Our emergency service sends a small unmanned aircraft from rooftop docks to each urgent call, so that officers see the scene before a car arrives. We are tendering for a quadcopter drone with a gimbal camera, for docks that are already ordered.

1. Quantity: 200 aircraft a year.
2. It passes a hatch 1,400 mm square, with its blades stopped at any angle. It is at most 420 mm high and stands on a flat pad 450 mm square.
3. Take-off mass is at most 9 kg, cameras included.
4. It flies for 45 minutes on a charge and reaches 24 m/s.
5. The dock's arm changes the energy supply unattended, and the aircraft stays awake meanwhile. The arm lifts 2 kg straight up on a finger 45 mm wide and 6 mm thick, and can press sideways with 10 N at the same time.
6. The cameras see by day, in low light and by heat, and measure distance. A number plate is legible at 500 m.
7. The view turns 140° to each side, and from 30° above the horizon to straight down. It reaches 150°/s within 0.25 s. The horizon stays level while the aircraft leans by up to 30°.
8. Video streams over four mobile networks at once, with a direct radio link as reserve. The aircraft receives air traffic signals and broadcasts its identity.
9. After a total failure it comes down by parachute. It stays attached under an opening shock of 600 N, from whatever side that pulls.
10. A hard landing puts 500 N on one side of the aircraft, either evenly or on the outermost end of that side. Nothing may bend permanently.
11. It works outdoors to IP54, from 0 to 40 °C.
12. It shows red light to port, green to starboard and white to the rear.

**Design reasoning**

## What the hatch, the clock and the hard landing decide

The hatch limits the rotors, 45 minutes sets the energy, and the landing and parachute loads size the metal. I set a mass budget of 7 kg. The pieces as drawn add up to an estimated 8.12 kg, so I calculate with that and check the rotors at 9 kg.

- Hover: 8.12 × 9.81 / 4 = 19.9 N a rotor. The arms are sized for 50 N.
- Parachute: 600 N / 8.12 kg = 74 m/s², or 7.5 g, on everything that hangs from the body.
- Landing: 500 N on one end of one skid, 197 mm from its leg.

## Main choices

| Choice | Taken | Alternative | Why it loses |
|---|---|---|---|
| Rotors | four of 559 mm, 700 mm apart | four of 457 mm | at 9 kg they draw about 1,140 W: 855 Wh in 45 minutes, and the packs hold 730 |
| Energy | two packs of 365 Wh | one of 730 Wh | about 2.9 kg, over the arm's 2 kg, and the aircraft goes dead at each change |
| Head support | yoke on both sides | arm on one side | the head would overhang by 63 mm on one motor's bearings, 12.4 mm apart, and tremble more |
| Parachute anchor | post standing in the hub | eye on the roof | the shock would pass through a 1.3 mm plastic wall and its M3 screws |
| Arms and legs | aluminium tube | carbon-epoxy tube | lighter, but 9 kg is kept without it, and aluminium is simply sawn and drilled |

## Rotors and energy

A 559 mm disc covers 0.245 m², so hovering needs 458 W in theory. At 60% overall efficiency, with 50 W for electronics, that is about 810 W. Forty-five minutes take 610 Wh of 730. At 9 kg it would be 706 Wh, with almost nothing in reserve.

Each propeller sits directly on a 7208 outrunner. With 164 W at the shaft and about 2,800 rpm, hovering needs 0.56 N m against 0.8 rated. The peak of 1.3 N m gives about 46 N, or 2.3 times hover thrust.

At 24 m/s, an assumed drag area of 0.08 m² gives 28 N. The aircraft leans 20° and each rotor gives 21 N.

## Arms and hub

The arm is an octagonal tube, 20 mm across flats with a 0.8 mm wall. At the end of the root insert, 50 N × 318 mm / 297 mm³ = 54 MPa. A round tube of the same width and wall has a quarter less stiffness.

The hub is a milled tray, 34 mm high with 1.2 mm walls. Cross beams join each pair of arms, two 5 mm ribs join the legs, and screwed decks close the tray against twist.

## Legs for a landing on one skid end

- Skid, 22 × 1 mm: 500 N × 184 mm / 331 mm³ = 278 MPa.
- Strut, 20 × 1.2 mm, leaning 26°: 97 N m of bending and 43 N m of twist give 336 MPa.

Both are of 7075-T6, which yields at 503 MPa. The leg bracket is the tight spot: I estimate 443 MPa beside a screw head. The load is upright, so its levers to the bracket, 197 mm along the skid and 107 mm across, don't depend on the legs' height.

## A parachute that pulls sideways

The launcher stands in the nose. Its webbing runs over the roof to an eye on a 14 × 1 mm post. If the aircraft swings, the whole 600 N acts across the post. A bonded foot therefore more than doubles the wall of its lower half. Above the foot, 600 N × 93 mm / 124 mm³ = 450 MPa. Post and foot are of titanium, which yields at 830 MPa: 7075-T6 would leave a margin of only 1.1, and steel would disturb the compass beside the post.

The front deck steadies the post near its base and carries about 4.6 kN there. Behind the post it has only 4.9 mm of metal, so it is of 7075-T6 and 2.5 mm thick: 4.6 kN / (2 × 4.9 × 2.5 mm²) = 188 MPa of shear, against the 330 or so that it bears. At 1.2 mm it would be 390 MPa. This simple sum is on the safe side.

## Gimbal

Pan, roll and tilt use equal direct-drive motors with 9 mm hollow shafts, rated at 0.15 N m. Pan is the hardest: 1.04 kg at a 65 mm radius of gyration is 0.0044 kg m², and 10.5 rad/s² takes 0.046 N m. Hard stops 5° beyond each range protect the leads.

The tilt motor sits inside the head, and a steel idler housing opposite balances it. The head hangs 31 mm above the pad, and a bevelled chin keeps about 25 mm at every tilt. Four silicone dampers carry the gimbal. As the parachute opens, the head's 46 N at 91 mm put about 360 N on the roll motor's nearer bearing, and the yoke adds to that; the motor's maker must confirm that it bears both.

The zoom lens has a 33.6 mm front element. Diffraction blurs 1.22 × 0.55 µm × 500 m / 33.6 mm = 10 mm, which leaves about six elements in a 65 mm character.

## Pieces, materials and processes at 200 a year

| Pieces | Material | Process | What it asks of the shape |
|---|---|---|---|
| Hub, motor mounts, gimbal links, optical frame, head sink | 6061-T6 | milling | pockets with cutter radii, few set-ups |
| Arm inserts, leg brackets, skid tees | 7075-T6 | milling | cross holes made in a jig |
| Arm tubes | 6063-T6 | sawn, drilled | constant section |
| Struts, skids | 7075-T6 | sawn; struts drilled | constant section |
| Bridle post and its foot | titanium Ti-6Al-4V | turning, deep drilling | round |
| Decks, flat covers | 7075-T6 (front deck), 5052-H32 | laser | flat |
| Nose, tail, battery bay, body frame, pods | ASA | injection moulding | 0.5° draft, side slides |
| Pack cases | PC-ABS V0 | injection moulding | draft, rounded inside corners |
| Head shells, parachute cap, pack lids, air duct, antenna housings | PA12 | nylon powder printing | thin walls; undercuts are free |
| Idler pin and housing | stainless 303 | turning | round |
| Seals and pads | foam | laser or die cutting | flat |

Motors, propellers, speed controllers, cells, cameras, radios, parachute, dampers and fan are bought.

## Changing packs

Each pack weighs about 1.45 kg and drops onto a seven-blade socket. Its handle has an eye 56 × 8 mm. While it lifts, the arm presses the tail of a latch: the spring reaches about 6.5 N at a 14 mm lever, so the tail, at 22 mm, needs 4.1 N. Either pack alone can feed the docked aircraft.

## Leads, heat and rain

Power, CAN and two coaxial cables run inside each arm. One supply lead and one video lead pass through the gimbal's hollow pivots. Each of the four modems has two antennas, one under the motor and one halfway along the arm.

Air crosses the tail in a closed duct over the computer's fins, so rain stays off the boards. The head's heat leaves through fins in its back. Foam closes the seams at the hub, the battery bay and the head.

## Assembly and service

1. Fit radios and antennas to the hub, then the finished arms and legs.
2. Lower the battery bay with its power board.
3. Build and try the gimbal on the bench, then hang it under the hub.
4. Add decks, post, electronics and parachute, then nose, tail and cap.
5. Fit the propellers and the packs.

Nose and tail come off by four screws each, and their leads have service loops. The parachute cap and the bridle eye come off before the nose.

## Against the brief

The spring pins under 5 and the wider view under 7 aren't in the model yet. The pins hold up its release, and the view does too unless the buyer accepts the miss.

1. Volume: the processes suit 200 a year; the suppliers' capacity isn't shown and must be asked for.
2. Size: met. 1,259 mm over the tips, 400 mm high over the bridle eye, 345 × 400 mm on the pad.
3. Mass: met at an estimated 8.12 kg, though 16% over my own budget.
4. Endurance: met in a hover with new, warm cells, by calculation; fast flight shortens it. Whether cold or aged packs still give 610 of their 730 Wh has to be worked out from the cells' data. Speed: to be tested.
5. Pack change: the finger fits, and the latch needs 4.1 N of 10. Drawing a pack: missed so far. Its 1.45 kg leaves the arm 5.4 N, and at 0.8 N a blade the seven contacts hold it with 5.6 N. Spring pins on flat pads must replace the blades; whether the pack's weight can close such pins has to be worked out and tried. Staying awake: met by calculation, and to be tested. The managers join only packs within 0.5 V of each other, so in the dock they let current out only, as a diode does. A full pack then gives 52.2 − 0.8 = 51.4 V and takes over from an empty one at about 40 V. The electronics' 50 W cost about 1 A × 0.8 V = 0.8 W in the switch. For flight both packs are full, and join.
6. Cameras and rangefinder: fitted. Plate at 500 m: to be tested.
7. Range: met while the aircraft is level, with ±160°, 40° up and 110° down, though skids and rotors cross the view to the sides, which the buyer has yet to judge. Missed at top speed: leaning 20°, it sees only 20° above the horizon ahead. Missed too when leaning back by 30°: it stops 10° short of straight down. Speed: met, at 180°/s. Level horizon: met up to 10° above the horizon and missed higher up. There the head comes under the pan arm, and the controller narrows the roll from 40° to 20° at full elevation. Pan arm, tilt stops and nose must allow 30° up, straight down and a level horizon at every lean up to 30°; at a full forward lean the nose would now cover the rangefinder. The shape has to be worked out and may cost height, of which 20 mm are left.
8. Four modems, link radio, traffic receiver and beacon: fitted. Coverage: to be tested.
9. Parachute: its trigger has its own cell and sensor for a total failure. Post and deck hold by calculation, also for a pull to the rear, each with a margin of 1.8. The M5 eye isn't shown to hold: a sideways 600 N × 9 mm gives about 850 MPa at its thread's root, unless its collar takes the load. That share must be worked out, or the eye made thicker. People may stand below, so a drop test must decide. The hub's rib may keep a slight set and the body frame may crack, so both are inspected after an opening. The frame also holds the packs: if a crack could free one, it must be strengthened before release.
10. Landing: skid and strut hold with margins of 1.8 and 1.5. The bracket has 1.1 and is to be tested. The hub's ribs behind it still need a sum. The clamp's edge may mark the skid; if it leaves a dent, the tube needs a plug there. Under the end load the skid gives about 4 mm and the strut 13.5 mm. On legs 20 mm shorter the head would have 11 mm under it and could strike the ground. It has 31 mm, against some 18 mm of give and the stretch of the gimbal's dampers, and the controller levels it before touchdown. The clearance is to be tested too.
11. IP54 and 0 to 40 °C: to be tested.
12. Lights: the colours are met. The lamps point 55° downward, and the white ones more sideways than back, so how far they show is to be tested. If white is too faint from behind, the rear lamps must be turned.

design.py (build123d, millimetres) builds the pieces and their assembly, and ends with product, the parts list, where each made piece names the folder of its shop programs. Its other words: bodies: what moves as one, the first standing still; joins: how the copies of a body hold; joints: a tree, each at 0 in the pose drawn; after: joints that move first; holds_by: the pair that keeps a setting, or hand, or load; stops: copies that meet at the end of a range; springs: their two ends; cables: drawn only; order: each copy with the way it comes from, and how far; show: about six seconds of the product at work; comes_out: pulls right out; yearly: how many are made in a year; spec: the ratings, loads, sizes and flows of such a product; drives: what moves each axis; tools: tool points with their payload; balances: it walks, flies, swims or balances. Part 1 of 5:

FILE: design.py
"""Docked first-responder quadcopter with a three-axis camera gimbal. The nose points to -y."""

from functools import cache
from math import cos, hypot, radians, sin, sqrt, tan

from build123d import *


# ---------------------------------------------------------------- sizes

# Plan of hub and body
MOTOR_SPAN = 700
BODY_W = 124
BODY_L = 430
NOSE_R, CORNER_R = 52, 4

# Hub; heights count from its underside
HUB_Z, HUB_H, HUB_WALL, HUB_FLOOR = 196, 34, 1.2, 1.2
HUB_SKIN = 1  # the floor amidships, where nothing is screwed to it, for lightness
HUB_STEP = 1  # the shells overhang the hub by this much
BOSS_H, BOSS_D, LEG_BOSS_D, HUB_THREAD = 11, 7, 9, 7.5
HUB_CUTTER_R = 4.2
BUTTON_Z, BUTTON_HOLE, BUTTON_PANEL, BUTTON_DEPTH, BUTTON_TRAVEL = 13, 16.2, 3.5, 26, 2.5  # M16 panel button
FRONT_POSTS = [(18, -193), (27, -144)]  # right side
REAR_POSTS = [(40, 109), (18, 193)]  # right side
# Front and rear deck are screwed to pillars in the walls, and close the tray into a box against twist
FRONT_FRAMES, REAR_FRAMES, PILLAR_X, PILLAR_D, PILLAR_H = (-126, -62), (103.5, 143), 54, 6.4, HUB_H - 1
RIB_W, WEB_X = 2, 32  # each pair of pillars stands on a rib, with webs that leave the middle free for the leads
LEG_RIB_W = 5  # two ribs carry a landing from leg to leg
BRIDLE_Y, BRIDLE_BOSS_D, BRIDLE_SEAT, BRIDLE_RIB_W = FRONT_FRAMES[1], 19, 3, 3  # the foot of the parachute's post, and the cross rib under it
TIE_Y, TIE, SILL_T = (-173.5, 180), (58, 6), 3  # a beam carries the bending of each pair of arms across
JAMB_LAP, GASKET_CORNER_R = 1.5, 20  # the wall laps each arm's collar, with sealant in the seam, and the body's gasket lies on it all across
HUB_OPENING = 36  # over the gimbal
RADIO_Y, LANDING_Y, RECEIVER_Y = -94, 126, 160.5  # units on the floor
RADIO, LANDING, RECEIVER = (52, 36, 9), (22, 30, 14), (22, 32, 8)
LANDING_EYES = [(0, -6), (0, 6)]
LANDING_EYE_D = 9

# Arms: x runs outward along the arm, from the motor's axis
ARM_Z, ARM_SWEEP, ARM_L = 217, 30, 310
TUBE, TUBE_BEVEL, TUBE_WALL = 20, 4, 0.8
POD_GAP = 32  # from the motor's axis to the tube's end
ARM_SCREWS = (8, 18.5)  # from each end of the tube
GLUE_LINE, SPIGOT_LEAD = 0.1, 0.4
SPIGOT_L, COLLAR_L, COLLAR_H, INSERT_L = 24, 7, 23, 26
FLANGE_W, FLANGE_T, CORE_W, CORE_H = 32, 3.5, 11, 18
FLANGE_HOLES = [(x, y) for x in (-11.5, -22) for y in (-12.5, 12.5)]
CABLE_SLOT, SPIGOT_POCKET = (8, 14), (10.2, 16.2, 28)

# Pod; heights count from the arm's axis
POD_D, POD_TOP, POD_WALL, POD_FILLET = 65, 16, 1.2, 0.6
MOUNT_T, MOUNT_PILOT = 3, 18
MOTOR_Z = POD_TOP + MOUNT_T
MOTOR_HOLES = [(16, 0), (0, 16), (-16, 0), (0, -16)]
MOUNT_POCKETS, MOUNT_WEB = [(27.5, 7, 18, 29), (26, 9, 62, 70), (26, 9, 109, 125)], 1  # for lightness, on both sides: radius, width, from, to
POD_SCREW_Y, POD_SEAT_Z, POD_WEB = 24, 6, 1.8
ESC_X, ESC, ESC_TOP = 12.5, (19, 38, 13), 13
ESC_HOLES = [(15, -14.5), (15, 14.5)]
PHASE_HOLE_X, PHASE_HOLE = 26.5, 7.5
# Slanted sections of the bowl: inner x, z, outer x, z, half width
BOWL_ROWS = [(-32.5, 16, 32.5, 16, 32.5), (-31.5, 5, 31.8, 9, 31.8), (-27.5, -6, 32, 1, 29.8), (-17, -14, 34.2, -6, 26),
             (-2, -22, 37.4, -11.5, 20), (11, -28.5, 40, -15.5, 15.5)]
LAMP_X, LAMP_Z, LAMP_TILT, NOZZLE_D = 31, -25.5, 35, 26
CONE_ROOT_R, CONE_TIP_R, CONE_L, CONE_ROUND, CONE_BLEND = 23.5, 12.2, 86, 10.5, 2
LENS_D, LENS_H, LENS_CROWN, LENS_FACE, LENS_SKIRT = 22.8, 5, 1, 1.5, 2
LENS_R = (LENS_D**2 / 4 + LENS_CROWN**2) / (2 * LENS_CROWN)
STRIP = (1, 14, 62)  # cellular antenna
CONE_STRIP_AT = (-1, 0, -76)
STRIP_RIB_T, STRIP_RIB_Y, STRIP_SLOT = 1.5, 4.5, 8

# Blade antenna housing: y runs across the arm, toward the aircraft's middle
BLADE_FROM_MOTOR, BLADE_W, BLADE_L, BLADE_WALL = 188, 19, 98, 1.1
BLADE_FACE, BLADE_BACK_TOP, BLADE_BACK_TIP, BLADE_SPLIT = -12, 14, 2, -4
BLADE_EAR_X, BLADE_EAR_Z, BLADE_EAR_D, BLADE_TIP_SCREW_Z = 12, -14.5, 6.4, -92
JAW_GAP, JAW_Z = 0.8, -32  # the halves stand apart above this height, so that their screws squeeze the tube
COAX_HOLE = 4

# Rotor
MOTOR_D, MOTOR_H, MOTOR_BASE_H, PROP_SEAT_D, PROP_SEAT_H = 80, 27, 5, 26, 3
STATOR_D, STATOR_H, STATOR_Z, SLOTS, POLES = 72, 8, 9, 24, 28
MOTOR_BEARING, MOTOR_BEARING_Z, MOTOR_TUBE_D = (6, 15, 5), (0, 16), 20  # 696
PROP_D, PROP_HUB_D, PROP_HUB_H, PROP_PCD = 559, 30, 4, 18
# Blade sections: radius, chord, pitch angle, thickness
PROP_ROWS = [(7, 24, 0, 3), (22, 24, 3, 3.2), (45, 31, 11, 3.4), (85, 45, 16, 3.6), (135, 43, 12, 3.2), (190, 34, 9, 2.4), (245, 23, 7, 1.6), (PROP_D / 2, 10, 6, 1)]

# Landing gear: z runs up the strut, from the skid's axis
SKID_X, SKID_D, SKID_CAP_D, SKID_CAP_L, LEG_LEAN = 159, 22, 27, 30, 26
SKID_L, SKID_WALL = 394, 1  # skid, tee, strut and bracket bear a landing on one end of a skid
STRUT_D, LEG_WALL, STRUT_FROM, STRUT_TO = 20, 1.2, 14, 203
SOCKET_D, SOCKET_L, FITTING_W = 24, 24, 26
LEG_PIN, LEG_PIN_HEAD, LEG_PIN_CLEAR = (4, 5), (7, 2.2), 4.1  # ISO 8746
TEE_PINS_AT, BRACKET_PINS_AT = (22, 32.5), (188, 198.5)
TEE_LUG, TEE_LUG_T, TEE_SCREW_X, TEE_SLIT, TEE_SHOULDER = 25, 13, 19.5, 1.2, 17
TEE_WINDOW = 17  # for lightness, inside the ledge that the strut stands on
BRACKET_IN, BRACKET_T, BRACKET_SHOULDER = 37, 7, 196
BRACKET_CHEEK, BRACKET_RELIEF_R, BRACKET_RELIEF_Z = BOSS_H, 3.3, 3  # the cheek bears where the legs' ribs back the hub's wall
LEG_HOLES = [(x, y) for x in (42, 52) for y in (-9, 9)]  # for screws of class 12.9

# Upper body; heights count from the shells' lower edge
SHELL_Z, SHELL_H, SHELL_WALL, ROOF_R = 231, 149, 1.3, 3
DRAFT = 0.5  # the shells' walls lean inward by this angle
SHELL_FLANGE, SHELL_FLOOR, UPSTAND_H, SEAM, BOND = 4.5, 2, 3, 0.2, 0.1
GASKET_W, GASKET_T, GASKET_GAP = 3, 1.5, 1
BAY_Y, BAY_L, BAY_DRAIN_Y, BAY_DRAIN_D = 21, 135, 63, 3
FOOT_X, FOOT_D = 53.5, 8
FOOT_CLEAR = 3.8  # the hub's holes for the feet take up the scatter of the long moulding
FEET = [(s * FOOT_X, y) for s in (-1, 1) for y in (-140, BAY_Y - 59, BAY_Y + 59)] + [(0, 206)]
NOSE_SCREWS, TAIL_SCREWS, SHELL_SCREW_Z = (-152, -54), (96, 160), 5  # along each side
VENTS, VENT_H, VENT_PITCH = 7, 4, 6.3  # the lowest drains the duct
INSERT_D, INSERT_HOLE_L = 4, 6  # for M3 heat-set inserts
CHUTE_Y, CHUTE_D, CHUTE_H = -176, 67, 157
CHUTE_FOOT, EYE_Z = (40, 12), 9
# The bridle lies on the roof, from a notch in the launcher's rim to an eye on a post that stands in the hub
BRIDLE_D, BRIDLE_WALL, BRIDLE_TOP, PLUG_L, PLUG_FLANGE = 14, 1, 383, 12, 1
POST_FOOT_L, POST_FOOT_BORE, POST_FOOT_FLOOR, POST_FOOT_LEAD = 95, 9, 11, 0.8  # the post's foot doubles its wall, for a bridle that pulls across it
POST_LUG = 12  # the front deck reaches this far round the post's axis
WEBBING_T, NOTCH_ANGLE, NOTCH_W, NOTCH_SILL, NOTCH_FLARE = 2, 67, 7, 4, 4  # for aramid webbing 6 x 2; the sill lies this far over the roof
GROMMET_HOLE, GROMMET_D, GROMMET_FLANGE = 18, 23, 2
COLLAR_D, COLLAR_RISE = 71, 11
NOSE_GATE_W, PACK_GATE_X, PACK_GATE_D = 10, 15, 3  # on the collar's rim and under a pack
GATE_RELIEF, GATE_MARGIN = 0.8, 1.5  # what lies against a gate is recessed for its vestige
CAP_D, CAP_H, CAP_RIBS, CAP_BEAD, CAP_CATCHES, CATCH_W = 75, 10, 8, 1.2, (45, 135, 225, 315), 15
CATCH_T, CATCH_BARB, CATCH_RAMP, GROOVE_H = 1.1, 0.8, 35, 2.5  # the ramp lets the cap go at about 90 N, half of the launcher's push
RAMP_TOP = GROOVE_H + CATCH_BARB / tan(radians(CATCH_RAMP))
GNSS, GNSS_Y = (44, 44, 12), (-98, 150)
LINK_STRIP = (1, 24, 12)
SIDE_POD_Y, SIDE_POD_Z, SIDE_POD_OUT, SIDE_POD_H, SIDE_POD_FLAT, SIDE_POD_SCREWS = -95, 226, 23, 26, 28, (-20, 20)
WHIP_X, WHIP_Y, WHIP_DROP, WHIP_L, WHIP_SCREWS = 50, 124, 21, 58, (-8, 8)

# Battery pack and its latch
PACK_X, PACK_W, PACK_L, PACK_H, PACK_R, PACK_WALL, PACK_FLOOR = 30.6, 56.4, 125.6, 145, 3, 1.1, 1.8  # at its rim
GUIDE_PLAY, FOOT_PLAY, GUIDE_H = 0.4, 0.3, 18  # the guides centre a pack's foot 5 before it meets the blades
KEY_Y, KEY_H, KEY_POCKET = 56, 15, 6  # a pack that comes the wrong way round stands on the key, 4 over the blades
PACK_FILLET = 0.6  # in the case's inside corners
PACK_LID_L, PACK_LID_T = PACK_L + 3.8, 1.2  # it overhangs the heads of its screws
CELLS, CELL_STACK, CELLS_Z = 12, (44.4, 120, 116), 18
SWELL_PAD, SWELL_PAD_Z = (104, 96, 5), CELLS_Z + 10  # on both faces of the stack, which may swell by 8 per cent
TRAY_W, TRAY_T, TRAY_H, TRAY_RIB, TRAY_PITCH = 47.6, 1, 4.6, 1.5, 23
CELL_LEADS = {-30: 3.6, 30: 3.6, -38: 2.4}  # y: diameter
BMS, BMS_HOLES = (40, 104, 8), [(0, -44), (0, 44)]
SOCKET, BLADE_PITCH, CONTACT, FUNNEL = (14, 41, 14.5), 5, (8, 1, 11.5), 1  # seven-blade battery connector, which takes up the last millimetre
SOCKET_SEAL_W, SOCKET_SEAL_T, SOCKET_SEAL_SEAT = 3, 3, 0.2
LATCH_X, LATCH_Z, LATCH_H, LATCH_L, LATCH_SWING = 68.5, 285, 7, 44, 14
LUG_OUT, HOOK_W, HOOK_BITE, SPRING_Y, SPRING_D, SPRING_L = 75, 8, 2.3, 14, 4.4, 9.5
SPRING_WIRE, SPRING_FREE, LATCH_PIN, LATCH_PLAY = 0.45, 12.5, (3, 14), 0.4

# Electronics
BOARD_T, DECK_T, POST_L, UPPER_POST_L = 1.6, 1.2, 25, 20
FRONT_POST_L = PILLAR_H - BOSS_H
FRONT_DECK_T = 2.5  # it steadies the parachute's post, and bears the shear behind it
LAMP_DRILLS = [(23, LENS_H + BOARD_T), (19, 11)]  # seat of lens and light board, and the room behind it: diameter, depth
STUD_L, CASE_THREAD = 6, 6
DECK_Z, CARRIER_Z = HUB_Z + PILLAR_H, HUB_Z + BOSS_H + POST_L
UPPER_DECK_Z = CARRIER_Z + BOARD_T + UPPER_POST_L
POWER_BOARD, POWER_Z, POWER_HOLES = (96, 116, 2), 216, [(x, y) for x in (-43, 43) for y in (-36, 36)]
PILOT_Y, PILOT, PILOT_PAD_T = -92, (78, 42, 22), 3
TRIGGER_Y, TRIGGER = -127, (44, 20, 14)
COMPUTER_Y, COMPUTER = 145, (84, 60, 18)
COMPUTER_FEET = [(x, y) for x in (-36, 36) for y in (-18, 18)]
SINK, SINK_FINS, FIN_T, FIN_H, FIN_PITCH = (50, 58, 2), 8, 1, 22, 5.2
SINK_HOLES = [(x, y) for x in (-19, 19) for y in (-25.5, 25.5)]
DUCT_L, DUCT_W, DUCT_WALL, DUCT_FLANGE, DUCT_SEAL_T, FAN_X = 116, 44, 0.8, 50, 3, -43
FAN_S, FAN_T, FAN_P, FAN_BORE, FAN_HUB = 40, 10, 32, 37.4, 21
FAN_SEAT_T, FAN_BOSS_D, FAN_BOSS_L = 1.2, 6, 8
SINK_Z = UPPER_DECK_Z + DECK_T + COMPUTER[2]
DUCT_AXIS_Z = SINK_Z + SINK[2] + DUCT_W / 2
MODEM, MODEM_X, MODEM_ROWS, MODEM_LIFT = (42, 30, 0.8), 5, (128, 161), 1.6  # M.2 3042 key B
MODEM_NOTCH, MODEM_NUT_D, MODEM_NUT_HOLE, MODEM_DATUM, MODEM_PEGS = 3.5, 5.5, 3.7, 1.75, {1.1: -10, 1.6: 10}  # M.2; pegs: hole, place along the socket
GAP_PAD, GAP_PAD_X = (14, 22, 2), 34  # lead each modem's heat through the carrier into the rear deck, and so into the hub
CARRIER_OUTLINE = [(52, 103), (52, 174), (27, 199)]  # right side

# Gimbal; its own origin is where the roll and tilt axes cross
GIMBAL_Y, GIMBAL_Z = -150, 81  # y of the pan axis, z of the tilt axis
PAN_Y = 21  # the pan axis lies this far behind the tilt axis, through the centre of mass of all that it turns
# Raised by more than 10 degrees, the bezel comes under the pan arm: the controller then narrows the roll, to 20 at the end of the tilt.
PAN_RANGE, ROLL_RANGE, TILT_RANGE = (-160, 160), (-40, 40), (-40, 110)  # tilt counts downward
OVERRUN = 5  # a stop lies this far beyond each end of these ranges, so that the leads in the hollow shafts can't be wound up
PAN_TOOTH, PAN_TOOTH_H, ROLL_HORN_T, ROLL_HORN_Y = 5, 3, 2, 72.5
TILT_LUG_W, TILT_LUG_R = 4, 22.5
GM_D, GM_L, GM_BORE = 42, 22, 9  # the three motors
GM_STATOR_PCD, GM_ROTOR_PCD, GM_STATOR_PILOT, GM_ROTOR_PILOT, GM_LEAD_R = 28, 22, 20, 14, 15
GM_BEARING, GM_BEARING_Z, GM_BASE_H, GM_CORE = (12, 18, 4), (0.4, 12.8), 4.5, (36, 7.5, 6.5, 12, 14)  # core: diameter, height, z, slots, poles
PILOT_H, PILOT_PLAY, SEAT_T = 1.2, 0.04, 4
PAN_FACE, ROLL_FACE, TILT_FACE = 101, 100, 54  # the stators' faces, along z, y and x
DRIVE_D, DRIVE_HOLE_X, DRIVE_LIFT, DRIVE_SLOT = 38, 16, 2.5, 9
HANGER, HANGER_H, HANGER_T, HANGER_WALL, HANGER_NOTCH, HANGER_NOTCH_H = 64, 14, 4, 1.2, 50, 4
HANGER_OPENING, HANGER_WAIST = HANGER - 2 * HANGER_WALL, 13.5  # its top is cut back inside and between the ears, for lightness
HANGER_HOLES = [(x, y) for x in (-14, 14) for y in (-26, 26)]
GIMBAL_SEAL, GIMBAL_SEAL_SQUEEZE = (41, 49, 13), 3  # a soft collar between base and hub shuts the pan drive and the hub's opening in
DAMPERS, DAMPER_D, DAMPER_H = [(x, y) for x in (-41, 41) for y in (-22, 22)], 13, 14
BASE, BASE_SKIRT, BASE_WALL, BASE_EAR_T = 50, 11, 1.8, 3
BASE_SEAT_D, BASE_WEB = 37.5, 1.2  # round the pan motor's seat the roof is a web, for lightness
NECK_W, NECK_WALL, BEAM_T, BEAM_TOP, BEAM_STEP, POST_T, KNEE_R, KNEE_IN_R = 30, 1.5, 8, 85, PAN_Y + 24, 16, 30, 14
ROLL_CUP_D, GROOVE_W, COVER_T, COVER_THREAD = 44, 8, 1.5, 5.5
PAN_POCKET_R, PAN_POCKET_W, PAN_POCKET_ARC = 16.5, 6.6, 220  # for lightness, under the pan motor
COVER_SCREW_X, COVER_SCREW_Y, CHANNEL_Y, CHANNEL_Z = 11.5, BEAM_STEP + 13, BEAM_STEP + 2.5, 24
YOKE_IN, YOKE_T, YOKE_END_D, YOKE_L, YOKE_BOSS_D, YOKE_FLOOR, LID_T = 80, 6, 42, 66, 30, 1.5, 0.8
YOKE_RIM, YOKE_RECESS_D, YOKE_RECESS_Z = 2, 27.4, -0.5  # the rim round the cable channel, and the recess in the boss for the rotor's screws
BRIDGE_H, BRIDGE_SLOT, BRIDGE_FLOOR, BRIDGE_BOSS_D = 30, 6.5, 1.5, 28
BRIDGE_FRONT, BRIDGE_BACK = [(50, 66), (70, 52), (YOKE_IN, 52)], [(YOKE_IN, 64), (57, 75.5)]  # right side
BRIDGE_WAY = [(54, 70.75), (66, 65)]  # the cable slot's centre line, right side
BRIDGE_POCKET = [(51.5, 70.75), (63, 62.7)]  # it widens the slot along the front wall, for lightness; right side
BRIDGE_LID_SCREWS, BRIDGE_THREAD = [(-66.5, 58), (66.5, 58)], 5
YOKE_SCREWS, YOKE_LID_SCREWS = [(58, -11), (58, 11)], [(23, -14.5), (23, 14.5)]
YOKE_DOWELS, DOWEL, DOWEL_IN, DOWEL_SEAT, DOWEL_CLEAR = [(58, -6.75), (58, 6.75)], (2.5, 8), 4.5, 2.48, 2.52  # they set the tilt axis square
IDLER, IDLER_RING_D = (12, 21, 5), 14.9  # bearing 6801
IDLER_L, IDLER_D, IDLER_FLANGE_D, IDLER_SCREW_R, PIN_FLANGE_T = 17, 26, 40, 16.5, 4.5

# Head. Sections: y, half width, half height of the side, x and z of the top corner, crown
HEAD_FACE, FACE_RX, FACE_RZ, HEAD_SPLIT, HEAD_WALL, HEAD_GAP = -42, 330, 150, -24, 1.6, 1
LABYRINTH, SEAL_RIB, SEAL_RIB_H = 0.6, (35.4, 37.6), 2  # a rib on each yoke runs in a groove of the tub, in place of a rubbing seal
CHIN_R = 56  # the face's lower edge is bevelled, so that it clears the ground at every tilt
HEAD_FRONT = (79, 27, 61, 48, 50)
HEAD_WAIST = (79, 25, 52, 47, 49)
# Waist and tail narrow so that they clear the pan arm in a full roll, however far the head looks down
HEAD_TAIL = [(0, *HEAD_WAIST), (11, 79, 21.5, 50, 47, 49), (22, 78, 16.5, 46.5, 45.5, 47.5), (31, 72.5, 12.5, 42.5, 43, 45), (39, 62.5, 10.5, 39, 38.5, 40.5),
             (46, 51, 9.5, 35.5, 31, 32.5)]
HEAD_SCREWS = [(x, z) for x in (-60, 60) for z in (-32, 32)]
FRAME_SCREWS = [(-17, 16), (17, 16), (-26, -35), (26, -35)]
# Windows: diameter, places
WINDOWS = {"zoom": (40, [(0, -18)]), "large": (35, [(-37.5, 21), (37.5, 21)]), "medium": (23, [(-42.5, -23), (42.5, -23)]),
           "wide": (10, [(0, 16)]), "range": (12, [(-7.5, 34), (7.5, 34)]), "upper lamp": (12, [(-68, 15.5), (68, 15.5)]),
           "lower lamp": (15, [(-64, -4), (64, -4)])}
GLASS_T, LEDGE_T, LEDGE_W, RECESS_FLARE = 2, 1.2, 1.5, 1.7
BEVELLED_WINDOWS, WINDOW_BEVEL = ("zoom", "medium", "lower lamp"), 0.9
IR_LAMP_D, IR_LAMP_L = 11, 5
BULKHEAD_Y, BULKHEAD_T, BULKHEAD_H, CHEEK_Y, CHEEK_Z, CHEEK_THREAD = -22, 2.5, 84, 20, (-20, 30), 4.5
# Cameras that are put in from behind: window, barrel diameter, body width, height and length, screw places
CAMERAS = {"zoom": (36, 40, 40, 48, [(x, z) for x in (-16, 16) for z in (-16, 16)]), "medium": (12, 12, 24, 17, [(0, -9.5), (0, 9.5)]),
           "wide": (7, 20, 12, 14, [(-7.5, 0), (7.5, 0)]), "range": (9, 42, 13, 28, [(-17, 0), (17, 0)])}
CORE_BARREL, CORE_BODY, CORE_L, CORE_SCREWS = 31, 21, 28, [(0, -13), (0, 13)]  # thermal and low-light cores
CAMERA_BOARD, CAMERA_BOARD_Z = (110, 28), 20
CAMERA_BOARD_HOLES = [(x, z) for x in (-52, 52) for z in (-10, 6)]
# A sink on the optical frame leads the head's heat out through the back of the tub, and balances the lenses
HEAD_SINK, HEAD_SINK_Y, HEAD_FINS, HEAD_FIN, HEAD_FIN_PITCH = (75, 41, 3), 38.5, 13, (1, 33, 17.5), 5.5
SINK_LEG, SINK_LEG_X, SINK_FOOT_T, SINK_SCREW_Z, SINK_GASKET_T = (3.5, 18), 46, 4, (-10, 0), 4
ZOOM_PAD_AT, PAD_SQUEEZE, TILT_DRIVE_X = (-9, -13), 0.4, 22.5
COUPLER, COUPLER_Y = (6, 12, 4), 74  # in the video lead

LEAD_IN = 0.3
DRILL_POINT = 0.3  # of a drill's diameter

# Metric coarse pitches and clearance holes
PITCH = {2: 0.4, 2.5: 0.45, 3: 0.5, 4: 0.7, 5: 0.8}
CLEAR = {2: 2.4, 2.5: 2.9, 3: 3.4, 4: 4.5, 5: 5.5}
SUNK_HEAD = {2.5: 5.6, 3: 6.72}
# Screw heads: diameter, height, key
HEADS = {"ISO4762": {2: (3.8, 2, 1.5), 2.5: (4.5, 2.5, 2), 3: (5.5, 3, 2.5), 4: (7, 4, 3)}, "ISO7380": {2.5: (4.7, 1.4, 1.5), 3: (5.7, 1.65, 2), 4: (7.6, 2.2, 2.5), 5: (9.5, 2.75, 3)},
         "ISO10642": {m: (d, (d - m) / 2, m - 1) for m, d in SUNK_HEAD.items()}, "TAPPING": {2.2: (4.2, 1.83, 1.5), 2.9: (5.5, 2.41, 2)}}

# ---------------------------------------------------------------- helpers

UP = (Align.CENTER, Align.CENTER, Align.MIN)
DOWN = (Align.CENTER, Align.CENTER, Align.MAX)
X, Y, Z = Vector(1, 0, 0), Vector(0, 1, 0), Vector(0, 0, 1)
FLIP = Rot(180, 0, 0)
SIDES = (-1, 1)


def facing(way, points):
    """A place at each point, with its z along way."""
    return [Plane(origin=p, z_dir=way).location for p in points]


def level(points, z, way=Z):
    return facing(way, [(x, y, z) for x, y in points])


def upright(points, y, way=Y):
    return facing(way, [(x, y, z) for x, z in points])


def up(z):
    return Pos(0, 0, z)


def both_sides(points):
    return [(s * x, y) for x, y in points for s in SIDES]


def bolt_circle(d, count=4, start=45):
    return [(d / 2 * cos(radians(start + 360 * k / count)), d / 2 * sin(radians(start + 360 * k / count))) for k in range(count)]


def holes(places, d, depth):
    with Locations(*places):
        Cylinder(d / 2, depth, align=DOWN, mode=Mode.SUBTRACT)


def tapped(places, m, depth):
    """Blind threads, with the tap drill two pitches deeper."""
    holes(places, m, depth)
    holes(places, m - PITCH[m], depth + 2 * PITCH[m])


def sunk(places, m, depth):
    holes(places, CLEAR[m], depth)
    with Locations(*places):
        Cone(m / 2, SUNK_HEAD[m] / 2, (SUNK_HEAD[m] - m) / 2, align=DOWN, mode=Mode.SUBTRACT)


def posts(places, d, height, mode=Mode.ADD):
    with Locations(*places):
        Cylinder(d / 2, height, align=UP, mode=mode)


def lead_in(places, d):
    """The chamfer at the mouth of a bore."""
    with Locations(*places):
        Cone(d / 2, d / 2 + LEAD_IN, LEAD_IN, align=DOWN, mode=Mode.SUBTRACT)


def disc(d, z0, z1, mode=Mode.ADD):
    posts([Pos(0, 0, z0)], d, z1 - z0, mode)


def block(xs, ys, zs, mode=Mode.ADD):
    with Locations((sum(xs) / 2, sum(ys) / 2, sum(zs) / 2)):
        Box(*(abs(b - a) for a, b in (xs, ys, zs)), mode=mode)


def lean(height):
    """How far a moulded wall leans over that height."""
    return height * tan(radians(DRAFT))


def tapered(sketch, z0, z1, mode=Mode.ADD, draft=DRAFT):
    """A moulded wall, rib or hollow: the sketch at z0, narrowing by the draft toward z1."""
    for face in (Pos(0, 0, z0) * sketch).faces():
        extrude(face if face.normal_at().Z * (z1 - z0) > 0 else -face, abs(z1 - z0), taper=draft, mode=mode)


def cored(places, d, depth):
    """Moulded holes, which narrow by the draft."""
    with Locations(*places):
        Cone(d / 2 - lean(depth), d / 2, depth, align=DOWN, mode=Mode.SUBTRACT)


def patch(xs, ys, r=0):
    with BuildSketch(mode=Mode.PRIVATE) as sketch, Locations((sum(xs) / 2, sum(ys) / 2)):
        Rectangle(abs(xs[1] - xs[0]), abs(ys[1] - ys[0]))
        if r:
            fillet(sketch.vertices(), r)
    return sketch.sketch


def spots(points, d):
    with BuildSketch(mode=Mode.PRIVATE) as sketch, Locations(*points):
        Circle(d / 2)
    return sketch.sketch


def span(size, middle=0):
    return (middle - size / 2, middle + size / 2)


def corners_at(sketch, points):
    return [min(sketch.vertices(), key=lambda v: hypot(v.X - x, v.Y - y)) for x, y in points]


def as_milled(room, r):
    """What a cutter of radius r clears of a flat room."""
    with BuildSketch() as reach:
        for face in room.faces().filter_by(lambda f: 2 * f.area > r * f.outer_wire().length):  # it can't enter the smallest corners
            for way in face.outer_wire().offset_2d(-r).wires():
                add(Face(way.offset_2d(r)))
            for island in face.inner_wires():
                add(Face(island), mode=Mode.SUBTRACT)
    return reach.sketch


@cache
def body_plan(inset=0):
    """The outline that hub and shells share: straight sides, faces at 45 degrees and a round nose and tail."""
    apex, half = BODY_L / 2 + NOSE_R * (sqrt(2) - 1) - inset * sqrt(2), BODY_W / 2 - inset
    shoulders = [(half, half - apex), (half, apex - half), (-half, apex - half), (-half, half - apex)]
    with BuildSketch() as outline:
        Polygon((0, -apex), *shoulders[:2], (0, apex), *shoulders[2:], align=None)
        fillet(corners_at(outline, [(0, -apex), (0, apex)]), NOSE_R - inset)
        if inset < CORNER_R:
            fillet(corners_at(outline, shoulders), CORNER_R - inset)
    return outline.sketch


@cache
def octagon(inset=0):
    with BuildSketch() as section:
        Rectangle(TUBE - 2 * inset, TUBE - 2 * inset)
        chamfer(section.vertices(), TUBE_BEVEL - inset * (2 - sqrt(2)))
    return section.sketch


# ---------------------------------------------------------------- main frames of reference

QUARTERS = [(1, -1), (-1, -1), (-1, 1), (1, 1)]  # front port, front starboard, rear starboard, rear port
PODS = [Location((sx * MOTOR_SPAN / 2, sy * MOTOR_SPAN / 2, ARM_Z), (0, 0, 90 * (1 - sx) + sx * sy * ARM_SWEEP)) for sx, sy in QUARTERS]
ROOT, TIP = Pos(-POD_GAP - ARM_L, 0, 0), Location((-POD_GAP, 0, 0), (0, 180, 0))  # the two inserts of an arm
LAMP = Plane((LAMP_X, 0, LAMP_Z), x_dir=(cos(radians(LAMP_TILT)), 0, sin(radians(LAMP_TILT))), z_dir=(sin(radians(LAMP_TILT)), 0, -cos(radians(LAMP_TILT)))).location
HUB, SHELL = Pos(0, 0, HUB_Z), Pos(0, 0, SHELL_Z)
MAST, GIMBAL = Pos(0, GIMBAL_Y, GIMBAL_Z), Pos(0, GIMBAL_Y - PAN_Y, GIMBAL_Z)  # origins on the pan axis and in the head
TURNS = [Rot(0, 0, 0), Rot(0, 0, 180)]
LEG = Location((SKID_X, 0, SKID_CAP_D / 2), (0, -LEG_LEAN, 0))
HUB_SIDE = BODY_W / 2 - HUB_STEP
PAN_MOTOR = Plane((0, 0, PAN_FACE), x_dir=-X, z_dir=-Z).location  # on the gimbal's base
ROLL_MOTOR = Plane((0, ROLL_FACE, 0), x_dir=X, z_dir=-Y).location
TILT_MOTOR = Plane((TILT_FACE, 0, 0), x_dir=-Z, z_dir=X).location
IDLER_SEAT = Plane((-TILT_FACE, 0, 0), x_dir=Z, z_dir=-X).location

# ---------------------------------------------------------------- hub and arms

HUB_ROOTS = [HUB.inverse() * pod * ROOT for pod in PODS]
HUB_ARM_HOLES = [root * Pos(x, y, -TUBE / 2) for root in HUB_ROOTS for x, y in FLANGE_HOLES]
HUB_POST_HOLES = level(both_sides(FRONT_POSTS + REAR_POSTS), BOSS_H)
FRONT_PILLARS, REAR_PILLARS = [[(PILLAR_X, y) for y in ys] for ys in (FRONT_FRAMES, REAR_FRAMES)]
HUB_PILLAR_HOLES = level(both_sides(FRONT_PILLARS + REAR_PILLARS), PILLAR_H)
HUB_HANGER_HOLES = [(x, GIMBAL_Y + y) for x, y in HANGER_HOLES]
UNIT_HOLES = [(s * (size[0] / 2 - 3), y) for size, y in ((RADIO, RADIO_Y), (LANDING, LANDING_Y), (RECEIVER, RECEIVER_Y)) for s in SIDES]
WHIP_HOLES = [(s * WHIP_X, WHIP_Y + y) for s in SIDES for y in WHIP_SCREWS]
SIDE_POD_DROP = 5  # from the pod's middle to its screws and its cable
BUTTON_PLACE = facing(-Y, [(0, HUB_STEP - BODY_L / 2, BUTTON_Z)])


def hub_side_holes(offsets):
    return [at for s in SIDES for at in facing(s * X, [(s * HUB_SIDE, SIDE_POD_Y + y, SIDE_POD_Z - SIDE_POD_DROP - HUB_Z) for y in offsets])]


@cache
def make_hub():
    with BuildSketch() as bay:
        add(body_plan(HUB_STEP + HUB_WALL))
        with Locations((0, HUB_STEP + BUTTON_PANEL - BODY_L / 2)):  # flat seat for the button's nut
            Rectangle(BODY_W, BUTTON_PANEL, align=(Align.CENTER, Align.MAX), mode=Mode.SUBTRACT)
        with Locations(*[root * Pos(-JAMB_LAP, 0, HUB_Z - ARM_Z) for root in HUB_ROOTS]):  # jambs of the arm sockets
            Rectangle(COLLAR_L, FLANGE_W, align=(Align.MIN, Align.CENTER), mode=Mode.SUBTRACT)
    with BuildSketch() as between:
        add(bay.sketch)
        with Locations(*both_sides([(HUB_SIDE, y) for y in FRONT_FRAMES + REAR_FRAMES])):
            Rectangle(2 * (HUB_SIDE - WEB_X), HUB_WALL, mode=Mode.SUBTRACT)
            SlotCenterToCenter(2 * (HUB_SIDE - PILLAR_X), PILLAR_D, mode=Mode.SUBTRACT)
    with BuildSketch() as floor:
        add(between.sketch)
        with Locations(*[(0, y) for y in FRONT_FRAMES + REAR_FRAMES]):
            Rectangle(BODY_W, RIB_W, mode=Mode.SUBTRACT)
        with Locations(*[(0, y) for _, y in LEG_HOLES[:2]]):
            Rectangle(BODY_W, LEG_RIB_W, mode=Mode.SUBTRACT)
        with Locations(*[(0, y) for y in TIE_Y]):
            Rectangle(*TIE, mode=Mode.SUBTRACT)
        with Locations(*[Pos(0, 0, HUB_Z - ARM_Z) * root for root in HUB_ROOTS]):  # two rails and a sill under each arm's flange
            x, y = FLANGE_HOLES[-1]
            Rectangle(2 * SILL_T, 2 * y, mode=Mode.SUBTRACT)
            with GridLocations(0, 2 * y, 1, 2):
                SlotCenterToCenter(-2 * x, BOSS_D, mode=Mode.SUBTRACT)
        with Locations(*both_sides([(HUB_SIDE, y) for _, y in LEG_HOLES[:2]])):
            SlotCenterToCenter(2 * (HUB_SIDE - LEG_HOLES[0][0]), LEG_BOSS_D, mode=Mode.SUBTRACT)
        with Locations(*both_sides(FRONT_POSTS + REAR_POSTS), *HUB_HANGER_HOLES):
            Circle(BOSS_D / 2, mode=Mode.SUBTRACT)
        with Locations(*both_sides([(REAR_POSTS[1][0], TIE_Y[1])])):  # webs from the rear beam to the posts behind it
            Rectangle(HUB_WALL, REAR_POSTS[1][1] - TIE_Y[1], align=(Align.CENTER, Align.MIN), mode=Mode.SUBTRACT)
        with Locations(*both_sides([(REAR_POSTS[0][0], REAR_FRAMES[0])])):  # the carrier's front posts are one with the rib before them
            Rectangle(BOSS_D, REAR_POSTS[0][1] - REAR_FRAMES[0], align=(Align.CENTER, Align.MIN), mode=Mode.SUBTRACT)
        with Locations((0, BRIDLE_Y)):  # boss of the parachute's post, with a rib back to the legs' ribs
            Circle(BRIDLE_BOSS_D / 2, mode=Mode.SUBTRACT)
            Rectangle(BODY_W, BRIDLE_RIB_W, mode=Mode.SUBTRACT)
            Rectangle(RIB_W, LEG_HOLES[0][1] - BRIDLE_Y, align=(Align.CENTER, Align.MIN), mode=Mode.SUBTRACT)
    with BuildSketch() as skin:
        add(floor.sketch)
        add(patch(span(BODY_W), (FRONT_FRAMES[0], REAR_FRAMES[1])), mode=Mode.INTERSECT)
        for size, ribs in ((RADIO, FRONT_FRAMES), (LANDING, REAR_FRAMES)):
            add(patch(span(size[0]), ribs), mode=Mode.SUBTRACT)
        with Locations(*both_sides([(HUB_SIDE, REAR_FRAMES[0])])):  # seats of the whips' screws
            Rectangle(2 * (HUB_SIDE - WHIP_X) + BOSS_D, BODY_W, align=(Align.CENTER, Align.MIN), mode=Mode.SUBTRACT)
        for x, y in FEET[:-1]:
            SlotCenterPoint((x / FOOT_X * HUB_SIDE, y), (x, y), FOOT_D + 1, mode=Mode.SUBTRACT)
    with BuildPart() as hub:
        extrude(body_plan(HUB_STEP), HUB_H)
        for z, room in ((PILLAR_H, bay), (BOSS_H, between), (HUB_FLOOR, floor), (HUB_SKIN, skin)):
            extrude(Pos(0, 0, z) * as_milled(room.sketch, HUB_CUTTER_R), HUB_H, dir=Z, mode=Mode.SUBTRACT)
        with Locations(*[root * Pos(0, 0, -TUBE / 2) for root in HUB_ROOTS]):  # arm sockets, open at the top
            Box(INSERT_L, TUBE + 0.2, HUB_H, align=UP, mode=Mode.SUBTRACT)
        tapped(HUB_ARM_HOLES + HUB_POST_HOLES + HUB_PILLAR_HOLES, 3, HUB_THREAD)
        holes(level(HUB_HANGER_HOLES, BOSS_H), CLEAR[3], BOSS_H)
        holes(level(both_sides(LEG_HOLES), BOSS_H), 4, BOSS_H)
        holes(level([(0, BRIDLE_Y)], BOSS_H), BRIDLE_D + 0.1, BRIDLE_SEAT)
        lead_in(level([(0, BRIDLE_Y)], BOSS_H), BRIDLE_D + 0.1)
        holes(level([(0, BRIDLE_Y)], BOSS_H), CLEAR[5], BOSS_H)
        holes(level(FEET, HUB_FLOOR), FOOT_CLEAR, HUB_FLOOR)
        holes(level(UNIT_HOLES + WHIP_HOLES, HUB_FLOOR), CLEAR[3], HUB_FLOOR)
        holes(level(both_sides([(WHIP_X, WHIP_Y)]), HUB_FLOOR), COAX_HOLE, HUB_FLOOR)
        holes(level([(x, LANDING_Y + y) for x, y in LANDING_EYES], HUB_FLOOR), LANDING_EYE_D, HUB_FLOOR)
        holes(level([(0, GIMBAL_Y)], HUB_FLOOR), HUB_OPENING, HUB_FLOOR)
        holes(BUTTON_PLACE, BUTTON_HOLE, BUTTON_PANEL)
        holes(hub_side_holes(SIDE_POD_SCREWS), CLEAR[3], HUB_WALL)
        holes(hub_side_holes([0]), COAX_HOLE, HUB_WALL)
    return hub.part


@cache
def make_body_gasket():
    with BuildPart() as gasket:
        extrude(body_plan(HUB_STEP), GASKET_T)
        with BuildSketch() as opening:
            add(body_plan(HUB_STEP + GASKET_W))
            fillet(corners_at(opening, [(root.position.X, root.position.Y) for root in HUB_ROOTS]), GASKET_CORNER_R)
        extrude(amount=GASKET_T, mode=Mode.SUBTRACT)
    return gasket.part


def cross_holes(xs, half):
    return [at for s in SIDES for at in facing(s * Y, [(x, s * half, 0) for x in xs])]


TUBE_HOLES = cross_holes([*ARM_SCREWS, *(ARM_L - x for x in ARM_SCREWS)], TUBE / 2)
TUBE_COAX_HOLE = level([(ARM_L + POD_GAP - BLADE_FROM_MOTOR, 0)], -TUBE / 2, -Z)


@cache
def make_arm_tube():
    with BuildPart() as tube:
        extrude(Plane.YZ * octagon(), ARM_L)
        extrude(Plane.YZ * octagon(TUBE_WALL), ARM_L, mode=Mode.SUBTRACT)
        holes(TUBE_HOLES, CLEAR[4], TUBE_WALL + 1)
        holes(TUBE_COAX_HOLE, COAX_HOLE, TUBE_WALL + 1)
    return tube.part


SPIGOT_HOLES = cross_holes(ARM_SCREWS, TUBE / 2 - TUBE_WALL - GLUE_LINE)


@cache
def make_arm_insert():
    """Bonded into each end of a tube; x = 0 is the tube's end."""
    with BuildPart() as insert:
        with BuildSketch(Plane.YZ.offset(-INSERT_L)) as tee:
            with Locations((0, -TUBE / 2)):
                Rectangle(FLANGE_W, FLANGE_T, align=(Align.CENTER, Align.MIN))
                Rectangle(CORE_W, CORE_H, align=(Align.CENTER, Align.MIN))
            fillet(corners_at(tee, both_sides([(CORE_W / 2, FLANGE_T - TUBE / 2)])), 3.2)
        extrude(amount=INSERT_L - COLLAR_L)
        block((-COLLAR_L, 0), span(TUBE), (-TUBE / 2, COLLAR_H - TUBE / 2))
        extrude(Plane.YZ * octagon(TUBE_WALL + GLUE_LINE), SPIGOT_L)
        chamfer(insert.faces().sort_by(Axis.X)[-1].edges(), SPIGOT_LEAD)
        with BuildSketch(Plane.YZ):
            SlotOverall(CABLE_SLOT[1], CABLE_SLOT[0], rotation=90)
        extrude(amount=max(SPIGOT_L, INSERT_L), both=True, mode=Mode.SUBTRACT)
        with BuildSketch(Plane.YZ.offset(SPIGOT_L)):
            RectangleRounded(*SPIGOT_POCKET[:2], 3.2)
        extrude(amount=-SPIGOT_POCKET[2], mode=Mode.SUBTRACT)
        holes(SPIGOT_HOLES, 4, TUBE / 2 - 2)
        holes(level(FLANGE_HOLES, FLANGE_T - TUBE / 2), CLEAR[3], FLANGE_T)
    return insert.part


MOUNT_FLANGE_HOLES = [(-POD_GAP - x, y) for x, y in FLANGE_HOLES]
POD_SCREWS = [(0, s * POD_SCREW_Y) for s in SIDES]


@cache
def make_motor_mount():
    lines = [(CenterArc((0, 0), r, s * start, s * (end - start)), width) for r, width, start, end in MOUNT_POCKETS for s in SIDES]
    with BuildPart() as mount:
        disc(POD_D, POD_TOP, MOTOR_Z)
        with BuildSketch(Plane.XY.offset(POD_TOP)):
            for line, width in lines:
                SlotArc(line, width)
        extrude(amount=MOUNT_T - MOUNT_WEB, dir=Z, mode=Mode.SUBTRACT)
        with BuildSketch(Plane.XY.offset(TUBE / 2)) as saddle:  # sits on the insert's flange and collar
            x, y = MOUNT_FLANGE_HOLES[-1]
            back, rail = COLLAR_L - POD_GAP, BOSS_D
            Polygon((-POD_GAP, -TUBE / 2), (back - 1, -TUBE / 2), (back, -y - rail / 2), (x, -y - rail / 2), (x, rail / 2 - y), (back, rail / 2 - y),
                    (back, y - rail / 2), (x, y - rail / 2), (x, y + rail / 2), (back, y + rail / 2), (back - 1, TUBE / 2), (-POD_GAP, TUBE / 2), align=None)
            fillet(corners_at(saddle, [(back, s * (y - rail / 2)) for s in SIDES] + [(back - 1, s * TUBE / 2) for s in SIDES]), 2.7)
            with Locations((x, -y), (x, y), *POD_SCREWS):
                Circle(rail / 2)
            Circle(POD_D / 2, mode=Mode.INTERSECT)
        extrude(amount=POD_TOP - TUBE / 2)
        with BuildSketch(Plane.XY.offset(ESC_TOP)):  # cooling pads for the speed controller
            with Locations(*[(x, y * 0.8) for x, y in ESC_HOLES]):
                RectangleRounded(11, 13, 2)
        extrude(amount=POD_TOP - ESC_TOP)
        disc(MOUNT_PILOT, 0, MOTOR_Z, Mode.SUBTRACT)
        lead_in([Pos(0, 0, MOTOR_Z)], MOUNT_PILOT)
        holes(level([(PHASE_HOLE_X, 0)], MOTOR_Z), PHASE_HOLE, MOUNT_T)
        sunk(level(MOTOR_HOLES, POD_TOP, -Z), 3, MOUNT_T)
        holes(level(MOUNT_FLANGE_HOLES, MOTOR_Z), 3, MOTOR_Z)
        holes(level(POD_SCREWS + ESC_HOLES, MOTOR_Z), 2.5, MOTOR_Z)
    return mount.part

@cache
def pod_skin(wall=0):
    """The bowl that sweeps from the motor into the lamp's nozzle, with the antenna cone under it."""
    with BuildPart() as skin:
        for k, (x0, z0, x1, z1, half) in enumerate(BOWL_ROWS):
            across = Vector(x1 - x0, 0, z1 - z0)
            under = wall * (1 if k < 2 else 1.45)  # the underside crosses the sections at a slant
            middle = Vector(x0, 0, z0) + across.normalized() * ((across.length + under - wall) / 2)
            with BuildSketch(Plane(middle, x_dir=across, z_dir=across.cross(-Y))):
                Ellipse((across.length - under - wall) / 2 + 0.01, half - wall)
        with BuildSketch(Plane(LAMP * Pos(0, 0, -2 * wall)) * FLIP):
            Ellipse(NOZZLE_D / 2 - 1.5 * wall + 0.01, NOZZLE_D / 2 - 1.5 * wall)
        loft()
        with BuildSketch(Plane.YZ) as cone:
            Polygon((0, 0), (0, wall - CONE_L), (CONE_TIP_R - wall * 0.9, wall - CONE_L), (CONE_ROOT_R - wall, 0), align=None)
            fillet(corners_at(cone, [(CONE_TIP_R, -CONE_L)]), CONE_ROUND - wall)
        revolve(axis=Axis.Z)
        fillet(skin.faces().filter_by(GeomType.CONE).edges().filter_by(GeomType.BSPLINE), CONE_BLEND + wall)
    return skin.part


@cache
def pod_room():
    """The inside of the pod, all of which opens upward."""
    x, _, z = CONE_STRIP_AT
    with BuildPart() as room:
        add(pod_skin(POD_WALL))
        for s in SIDES:  # two slotted ribs hold the antenna strip
            tapered(patch(span(2 * CONE_ROOT_R), span(STRIP_RIB_T, s * STRIP_RIB_Y)), -CONE_L, z + STRIP_SLOT, Mode.SUBTRACT)
        flanks = room.faces().filter_by(GeomType.PLANE).filter_by_position(Axis.Z, *span(STRIP_SLOT, z))
        fillet(flanks.edges().filter_by_position(Axis.Z, -CONE_L, z + STRIP_SLOT - 1), POD_FILLET)
        tapered(patch(span(STRIP[0] + 2 * BOND, x), span(STRIP[1])), z + STRIP_SLOT, z)
        disc(POD_D - 2 * POD_WALL - 1, POD_TOP - 1, POD_TOP + 1)
        with Locations((-0.8, 0, POD_TOP + 1)):
            Cone(POD_D / 2 - 1.85 - 2 * lean(POD_TOP + CONE_L), POD_D / 2 - 1.85, POD_TOP + CONE_L, align=DOWN, mode=Mode.INTERSECT)
        tapered(spots(POD_SCREWS, 8), -TUBE, TUBE / 2, Mode.SUBTRACT)  # screw bosses, each with a web to the wall
        for s in SIDES:
            tapered(patch(span(POD_WEB), (s * POD_SCREW_Y, s * POD_D)), -TUBE, TUBE / 2, Mode.SUBTRACT)
        webs = [face for face in room.faces().filter_by_position(Axis.X, *span(POD_WEB)) if abs(face.center().Y) > POD_SCREW_Y and abs(face.normal_at().X) > 0.99]
        fillet([edge for face in webs for edge in face.edges().filter_by_position(Axis.Z, -TUBE, TUBE / 2 - 1)], POD_FILLET)
        for end, width, depth in ((COLLAR_L - POD_GAP + 0.5, TUBE, COLLAR_H), (-POD_GAP / 2, CORE_W, CORE_H)):  # notch for the arm's insert
            tapered(patch((-POD_D / 2 - 2, end), span(width + 1)), POD_TOP + 1, TUBE / 2 - depth - 0.3)
    return room.part


@cache
def pod_moulding():
    with BuildPart() as hollow:  # cores out the top of the nozzle from below
        posts([LAMP * Pos(0, 0, 1) * FLIP], LENS_D - 2, NOZZLE_D)
        split(bisect_by=Plane(LAMP.position, z_dir=(1, 0, -lean(2))))
    with BuildPart() as shell:
        add(pod_skin())
        add([pod_room(), hollow.part], mode=Mode.SUBTRACT)
        cored(level(POD_SCREWS, -TUBE, -Z), 5.3, TUBE + POD_SEAT_Z)
        cored(level(POD_SCREWS, POD_SEAT_Z, -Z), CLEAR[2.5], TUBE / 2 - POD_SEAT_Z)
    return shell.part


POD_DRAIN, DRAIN_D = level([(0, 0)], -CONE_L, -Z), 2.5


@cache
def make_pod_shell():
    with BuildPart() as shell:
        add(pod_moulding())
        holes(POD_DRAIN, DRAIN_D, 2 * POD_WALL)
        for d, depth in LAMP_DRILLS:
            holes([LAMP * Pos(0, 0, 1)], d, depth + 1)
            with Locations(LAMP * Pos(0, 0, -depth)):
                Cone(0, d / 2, DRILL_POINT * d, align=DOWN, mode=Mode.SUBTRACT)
    return shell.part


@cache
def make_light_lens():
    with BuildPart() as lens:
        with BuildSketch(Plane.XZ):
            with BuildLine():
                Polyline((0, LENS_CROWN), (0, -LENS_FACE), (LENS_D / 2 - LENS_SKIRT, -LENS_FACE), (LENS_D / 2 - LENS_SKIRT, -LENS_H), (LENS_D / 2, -LENS_H), (LENS_D / 2, 0))
                RadiusArc((LENS_D / 2, 0), (0, LENS_CROWN), -LENS_R)
            make_face()
        revolve(axis=Axis.Z)
    return lens.part


@cache
def make_light_board():
    with BuildPart() as board:
        disc(LENS_D, 0, BOARD_T)
    return board.part


BLADE_EARS = both_sides([(BLADE_EAR_X, BLADE_EAR_Z)])
BLADE_EAR_SEAT, BLADE_TIP_SEAT = BLADE_FACE + 3, BLADE_SPLIT + 3.5


@cache
def blade_housing():
    """Both halves as one: jaws round the tube's bevels, and a tapering box under them."""
    jaw, neck = TUBE / 2 + 2, BLADE_EAR_Z - 3
    with BuildPart() as blade:
        with BuildSketch(Plane.YZ) as side:
            Polygon((BLADE_FACE, -BLADE_L), (BLADE_BACK_TIP, -BLADE_L), (BLADE_BACK_TOP, neck), (BLADE_BACK_TOP, -jaw), (jaw, 2 - TUBE / 2),
                    (jaw, TUBE / 2 - 0.5), (BLADE_FACE, TUBE / 2 - 0.5), align=None)
            fillet(corners_at(side, [(jaw, TUBE / 2), (BLADE_FACE, TUBE / 2)]), 4.5)
            fillet(corners_at(side, [(BLADE_FACE, -BLADE_L), (BLADE_BACK_TIP, -BLADE_L)]), 1.2)
        extrude(amount=BLADE_W / 2, both=True)
        posts(upright(BLADE_EARS, BLADE_FACE), BLADE_EAR_D, BLADE_BACK_TOP - BLADE_FACE)
        with BuildSketch(Plane.YZ):
            Polygon((BLADE_FACE + BLADE_WALL, BLADE_WALL - BLADE_L), (BLADE_BACK_TIP - BLADE_WALL + 0.2, BLADE_WALL - BLADE_L), (BLADE_BACK_TOP - BLADE_WALL, neck),
                    (BLADE_BACK_TOP - BLADE_WALL, -jaw), (BLADE_FACE + BLADE_WALL, -jaw), align=None)
        extrude(amount=BLADE_W / 2 - BLADE_WALL, both=True, mode=Mode.SUBTRACT)
        extrude(Plane.YZ * octagon(), BLADE_W, both=True, mode=Mode.SUBTRACT)
        posts(upright([(0, BLADE_TIP_SCREW_Z)], BLADE_FACE + 1), 6.6, BLADE_BACK_TIP - BLADE_FACE - 1)
        with BuildSketch(Plane.XY.offset(-TUBE / 2)):  # slot for the coaxial cable and its bush
            SlotCenterPoint((0, BLADE_SPLIT / 2), (0, 0), COAX_HOLE + 1)
        extrude(amount=-3, mode=Mode.SUBTRACT)
    return blade.part


@cache
def make_blade_front():
    with BuildPart() as half:
        add(blade_housing())
        split(bisect_by=Plane((0, BLADE_SPLIT - SEAM / 2, 0), z_dir=-Y))
        holes(upright(BLADE_EARS, BLADE_FACE, -Y), 4.5, BLADE_EAR_SEAT - BLADE_FACE)
        holes(upright(BLADE_EARS, BLADE_FACE, -Y), CLEAR[2], TUBE)
        holes(upright([(0, BLADE_TIP_SCREW_Z)], BLADE_SPLIT), 1.7, 6.8)
    return half.part


@cache
def make_blade_back():
    with BuildPart() as half:
        add(blade_housing())
        split(bisect_by=Plane((0, BLADE_SPLIT + SEAM / 2, 0), z_dir=Y))
        block(span(2 * BLADE_W), (BLADE_FACE, BLADE_SPLIT - SEAM / 2 + JAW_GAP), (JAW_Z, TUBE), Mode.SUBTRACT)
        holes(upright(BLADE_EARS, BLADE_SPLIT, -Y), 1.7, 10)
        posts(upright([(0, BLADE_TIP_SCREW_Z)], BLADE_TIP_SEAT), 4.5, TUBE, Mode.SUBTRACT)
        holes(upright([(0, BLADE_TIP_SCREW_Z)], BLADE_TIP_SEAT), CLEAR[2], TUBE)
    return half.part


# ---------------------------------------------------------------- landing gear

TEE_PINS, BRACKET_PINS = [facing(X, [(SOCKET_D / 2, 0, z) for z in zs]) for zs in (TEE_PINS_AT, BRACKET_PINS_AT)]
BRACKET_HOLES = [LEG.inverse() * at for at in level(LEG_HOLES, HUB_Z - BRACKET_T, -Z)]


@cache
def make_leg_bracket():
    """Its foot lies under the hub and its cheek against the hub's side."""
    def seen(x, z):
        p = (LEG.inverse() * Pos(x, 0, z)).position
        return p.X, p.Z

    def on_socket(u, z):
        return u, (z - LEG.position.Z - u * sin(radians(LEG_LEAN))) / cos(radians(LEG_LEAN))

    r, mouth = SOCKET_D / 2, STRUT_TO - SOCKET_L
    crotch, tip = on_socket(-r, HUB_Z - BRACKET_T), on_socket(r, HUB_Z + BRACKET_CHEEK)
    with BuildPart() as bracket:
        with BuildSketch(Plane.XZ) as side:
            Polygon(seen(BRACKET_IN, HUB_Z), seen(BRACKET_IN, HUB_Z - BRACKET_T), crotch, (-r, BRACKET_SHOULDER), (r, BRACKET_SHOULDER), tip,
                    seen(HUB_SIDE, HUB_Z + BRACKET_CHEEK), seen(HUB_SIDE, HUB_Z), align=None)
            fillet(corners_at(side, [crotch]), 3.2)
            fillet(corners_at(side, [tip]), 8)
            with Locations(seen(HUB_SIDE, HUB_Z + BRACKET_RELIEF_Z)):  # relief for the hub's edge, in the cheek so that the foot keeps its thickness
                Circle(BRACKET_RELIEF_R, mode=Mode.SUBTRACT)
        extrude(amount=FITTING_W / 2, both=True)
        disc(SOCKET_D, mouth, BRACKET_SHOULDER)
        disc(STRUT_D + 0.1, mouth, STRUT_TO, Mode.SUBTRACT)
        lead_in(level([(0, 0)], mouth, -Z), STRUT_D + 0.1)
        holes(BRACKET_HOLES, CLEAR[4], BRACKET_T)
        holes(BRACKET_PINS, *LEG_PIN)
    return bracket.part


@cache
def make_strut():
    with BuildPart() as strut:
        disc(STRUT_D, STRUT_FROM, STRUT_TO)
        disc(STRUT_D - 2 * LEG_WALL, STRUT_FROM, STRUT_TO, Mode.SUBTRACT)
        holes(TEE_PINS + BRACKET_PINS, LEG_PIN_CLEAR, LEG_PIN[1])
    return strut.part


@cache
def make_skid():
    with BuildPart() as skid:
        disc(SKID_D, *span(SKID_L))
        disc(SKID_D - 2 * SKID_WALL, *span(SKID_L), Mode.SUBTRACT)
    return skid.part


@cache
def make_skid_tee():
    r, ring = SOCKET_D / 2, FITTING_W / 2
    with BuildPart() as tee:
        with BuildSketch(Plane.XZ) as side:
            Circle(ring)
            Rectangle(SOCKET_D, TEE_SHOULDER, align=(Align.CENTER, Align.MIN))
            Rectangle(TEE_LUG, TEE_LUG_T, align=(Align.MIN, Align.CENTER))
            fillet(corners_at(side, [(r, TEE_LUG_T / 2), (r, -TEE_LUG_T / 2), (-r, sqrt(ring**2 - r**2))]), 3.2)
            fillet(corners_at(side, [(TEE_LUG, s * TEE_LUG_T / 2) for s in SIDES]), 1.5)
            Circle(SKID_D / 2, mode=Mode.SUBTRACT)
        extrude(amount=FITTING_W / 2, both=True)
        disc(SOCKET_D, TEE_SHOULDER, STRUT_FROM + SOCKET_L)
        disc(STRUT_D + 0.1, STRUT_FROM, STRUT_FROM + SOCKET_L, Mode.SUBTRACT)
        lead_in([Pos(0, 0, STRUT_FROM + SOCKET_L)], STRUT_D + 0.1)
        disc(TEE_WINDOW, 0, STRUT_FROM, Mode.SUBTRACT)
        block((0, TEE_LUG), span(FITTING_W), span(TEE_SLIT), Mode.SUBTRACT)
        holes(level([(TEE_SCREW_X, 0)], TEE_LUG_T / 2), CLEAR[4], TEE_LUG_T / 2)
        holes(level([(TEE_SCREW_X, 0)], 0), 4, TEE_LUG_T / 2)
        holes(TEE_PINS, *LEG_PIN)
    return tee.part


# ---------------------------------------------------------------- upper body

FOOT_Z = HUB_Z + HUB_FLOOR - SHELL_Z
ROOF_IN = SHELL_H - SHELL_WALL
LAP = 3  # the bay's ends reach this far into nose and tail
SHELL_SIDE = BODY_W / 2 - lean(SHELL_SCREW_Z)


def side_places(ys, x=SHELL_SIDE):
    return [at for y in ys for s in SIDES for at in facing(s * X, [(s * x, y, SHELL_SCREW_Z)])]


FRAME_BOSSES = side_places(NOSE_SCREWS + TAIL_SCREWS, SHELL_SIDE - SHELL_WALL)
STUMP_D, STUMP_TOP = 3.6, SHELL_FLOOR + GUIDE_H + 4  # the frame's sprue is cut off level with the guide ribs


@cache
def body_skin(inset=0):
    with BuildPart() as skin:
        tapered(body_plan(inset), 0, SHELL_H - inset)
        fillet(skin.edges().group_by(Axis.Z)[-1], max(ROOF_R - inset, 0.5))
    return skin.part


def bay_end(way, beyond=0):
    """The leaning plane in which the bay meets nose (-1) or tail (1); its z points away from the bay."""
    return Plane((0, BAY_Y + way * (BAY_L / 2 + beyond), 0), x_dir=X, z_dir=(0, way, lean(1)))
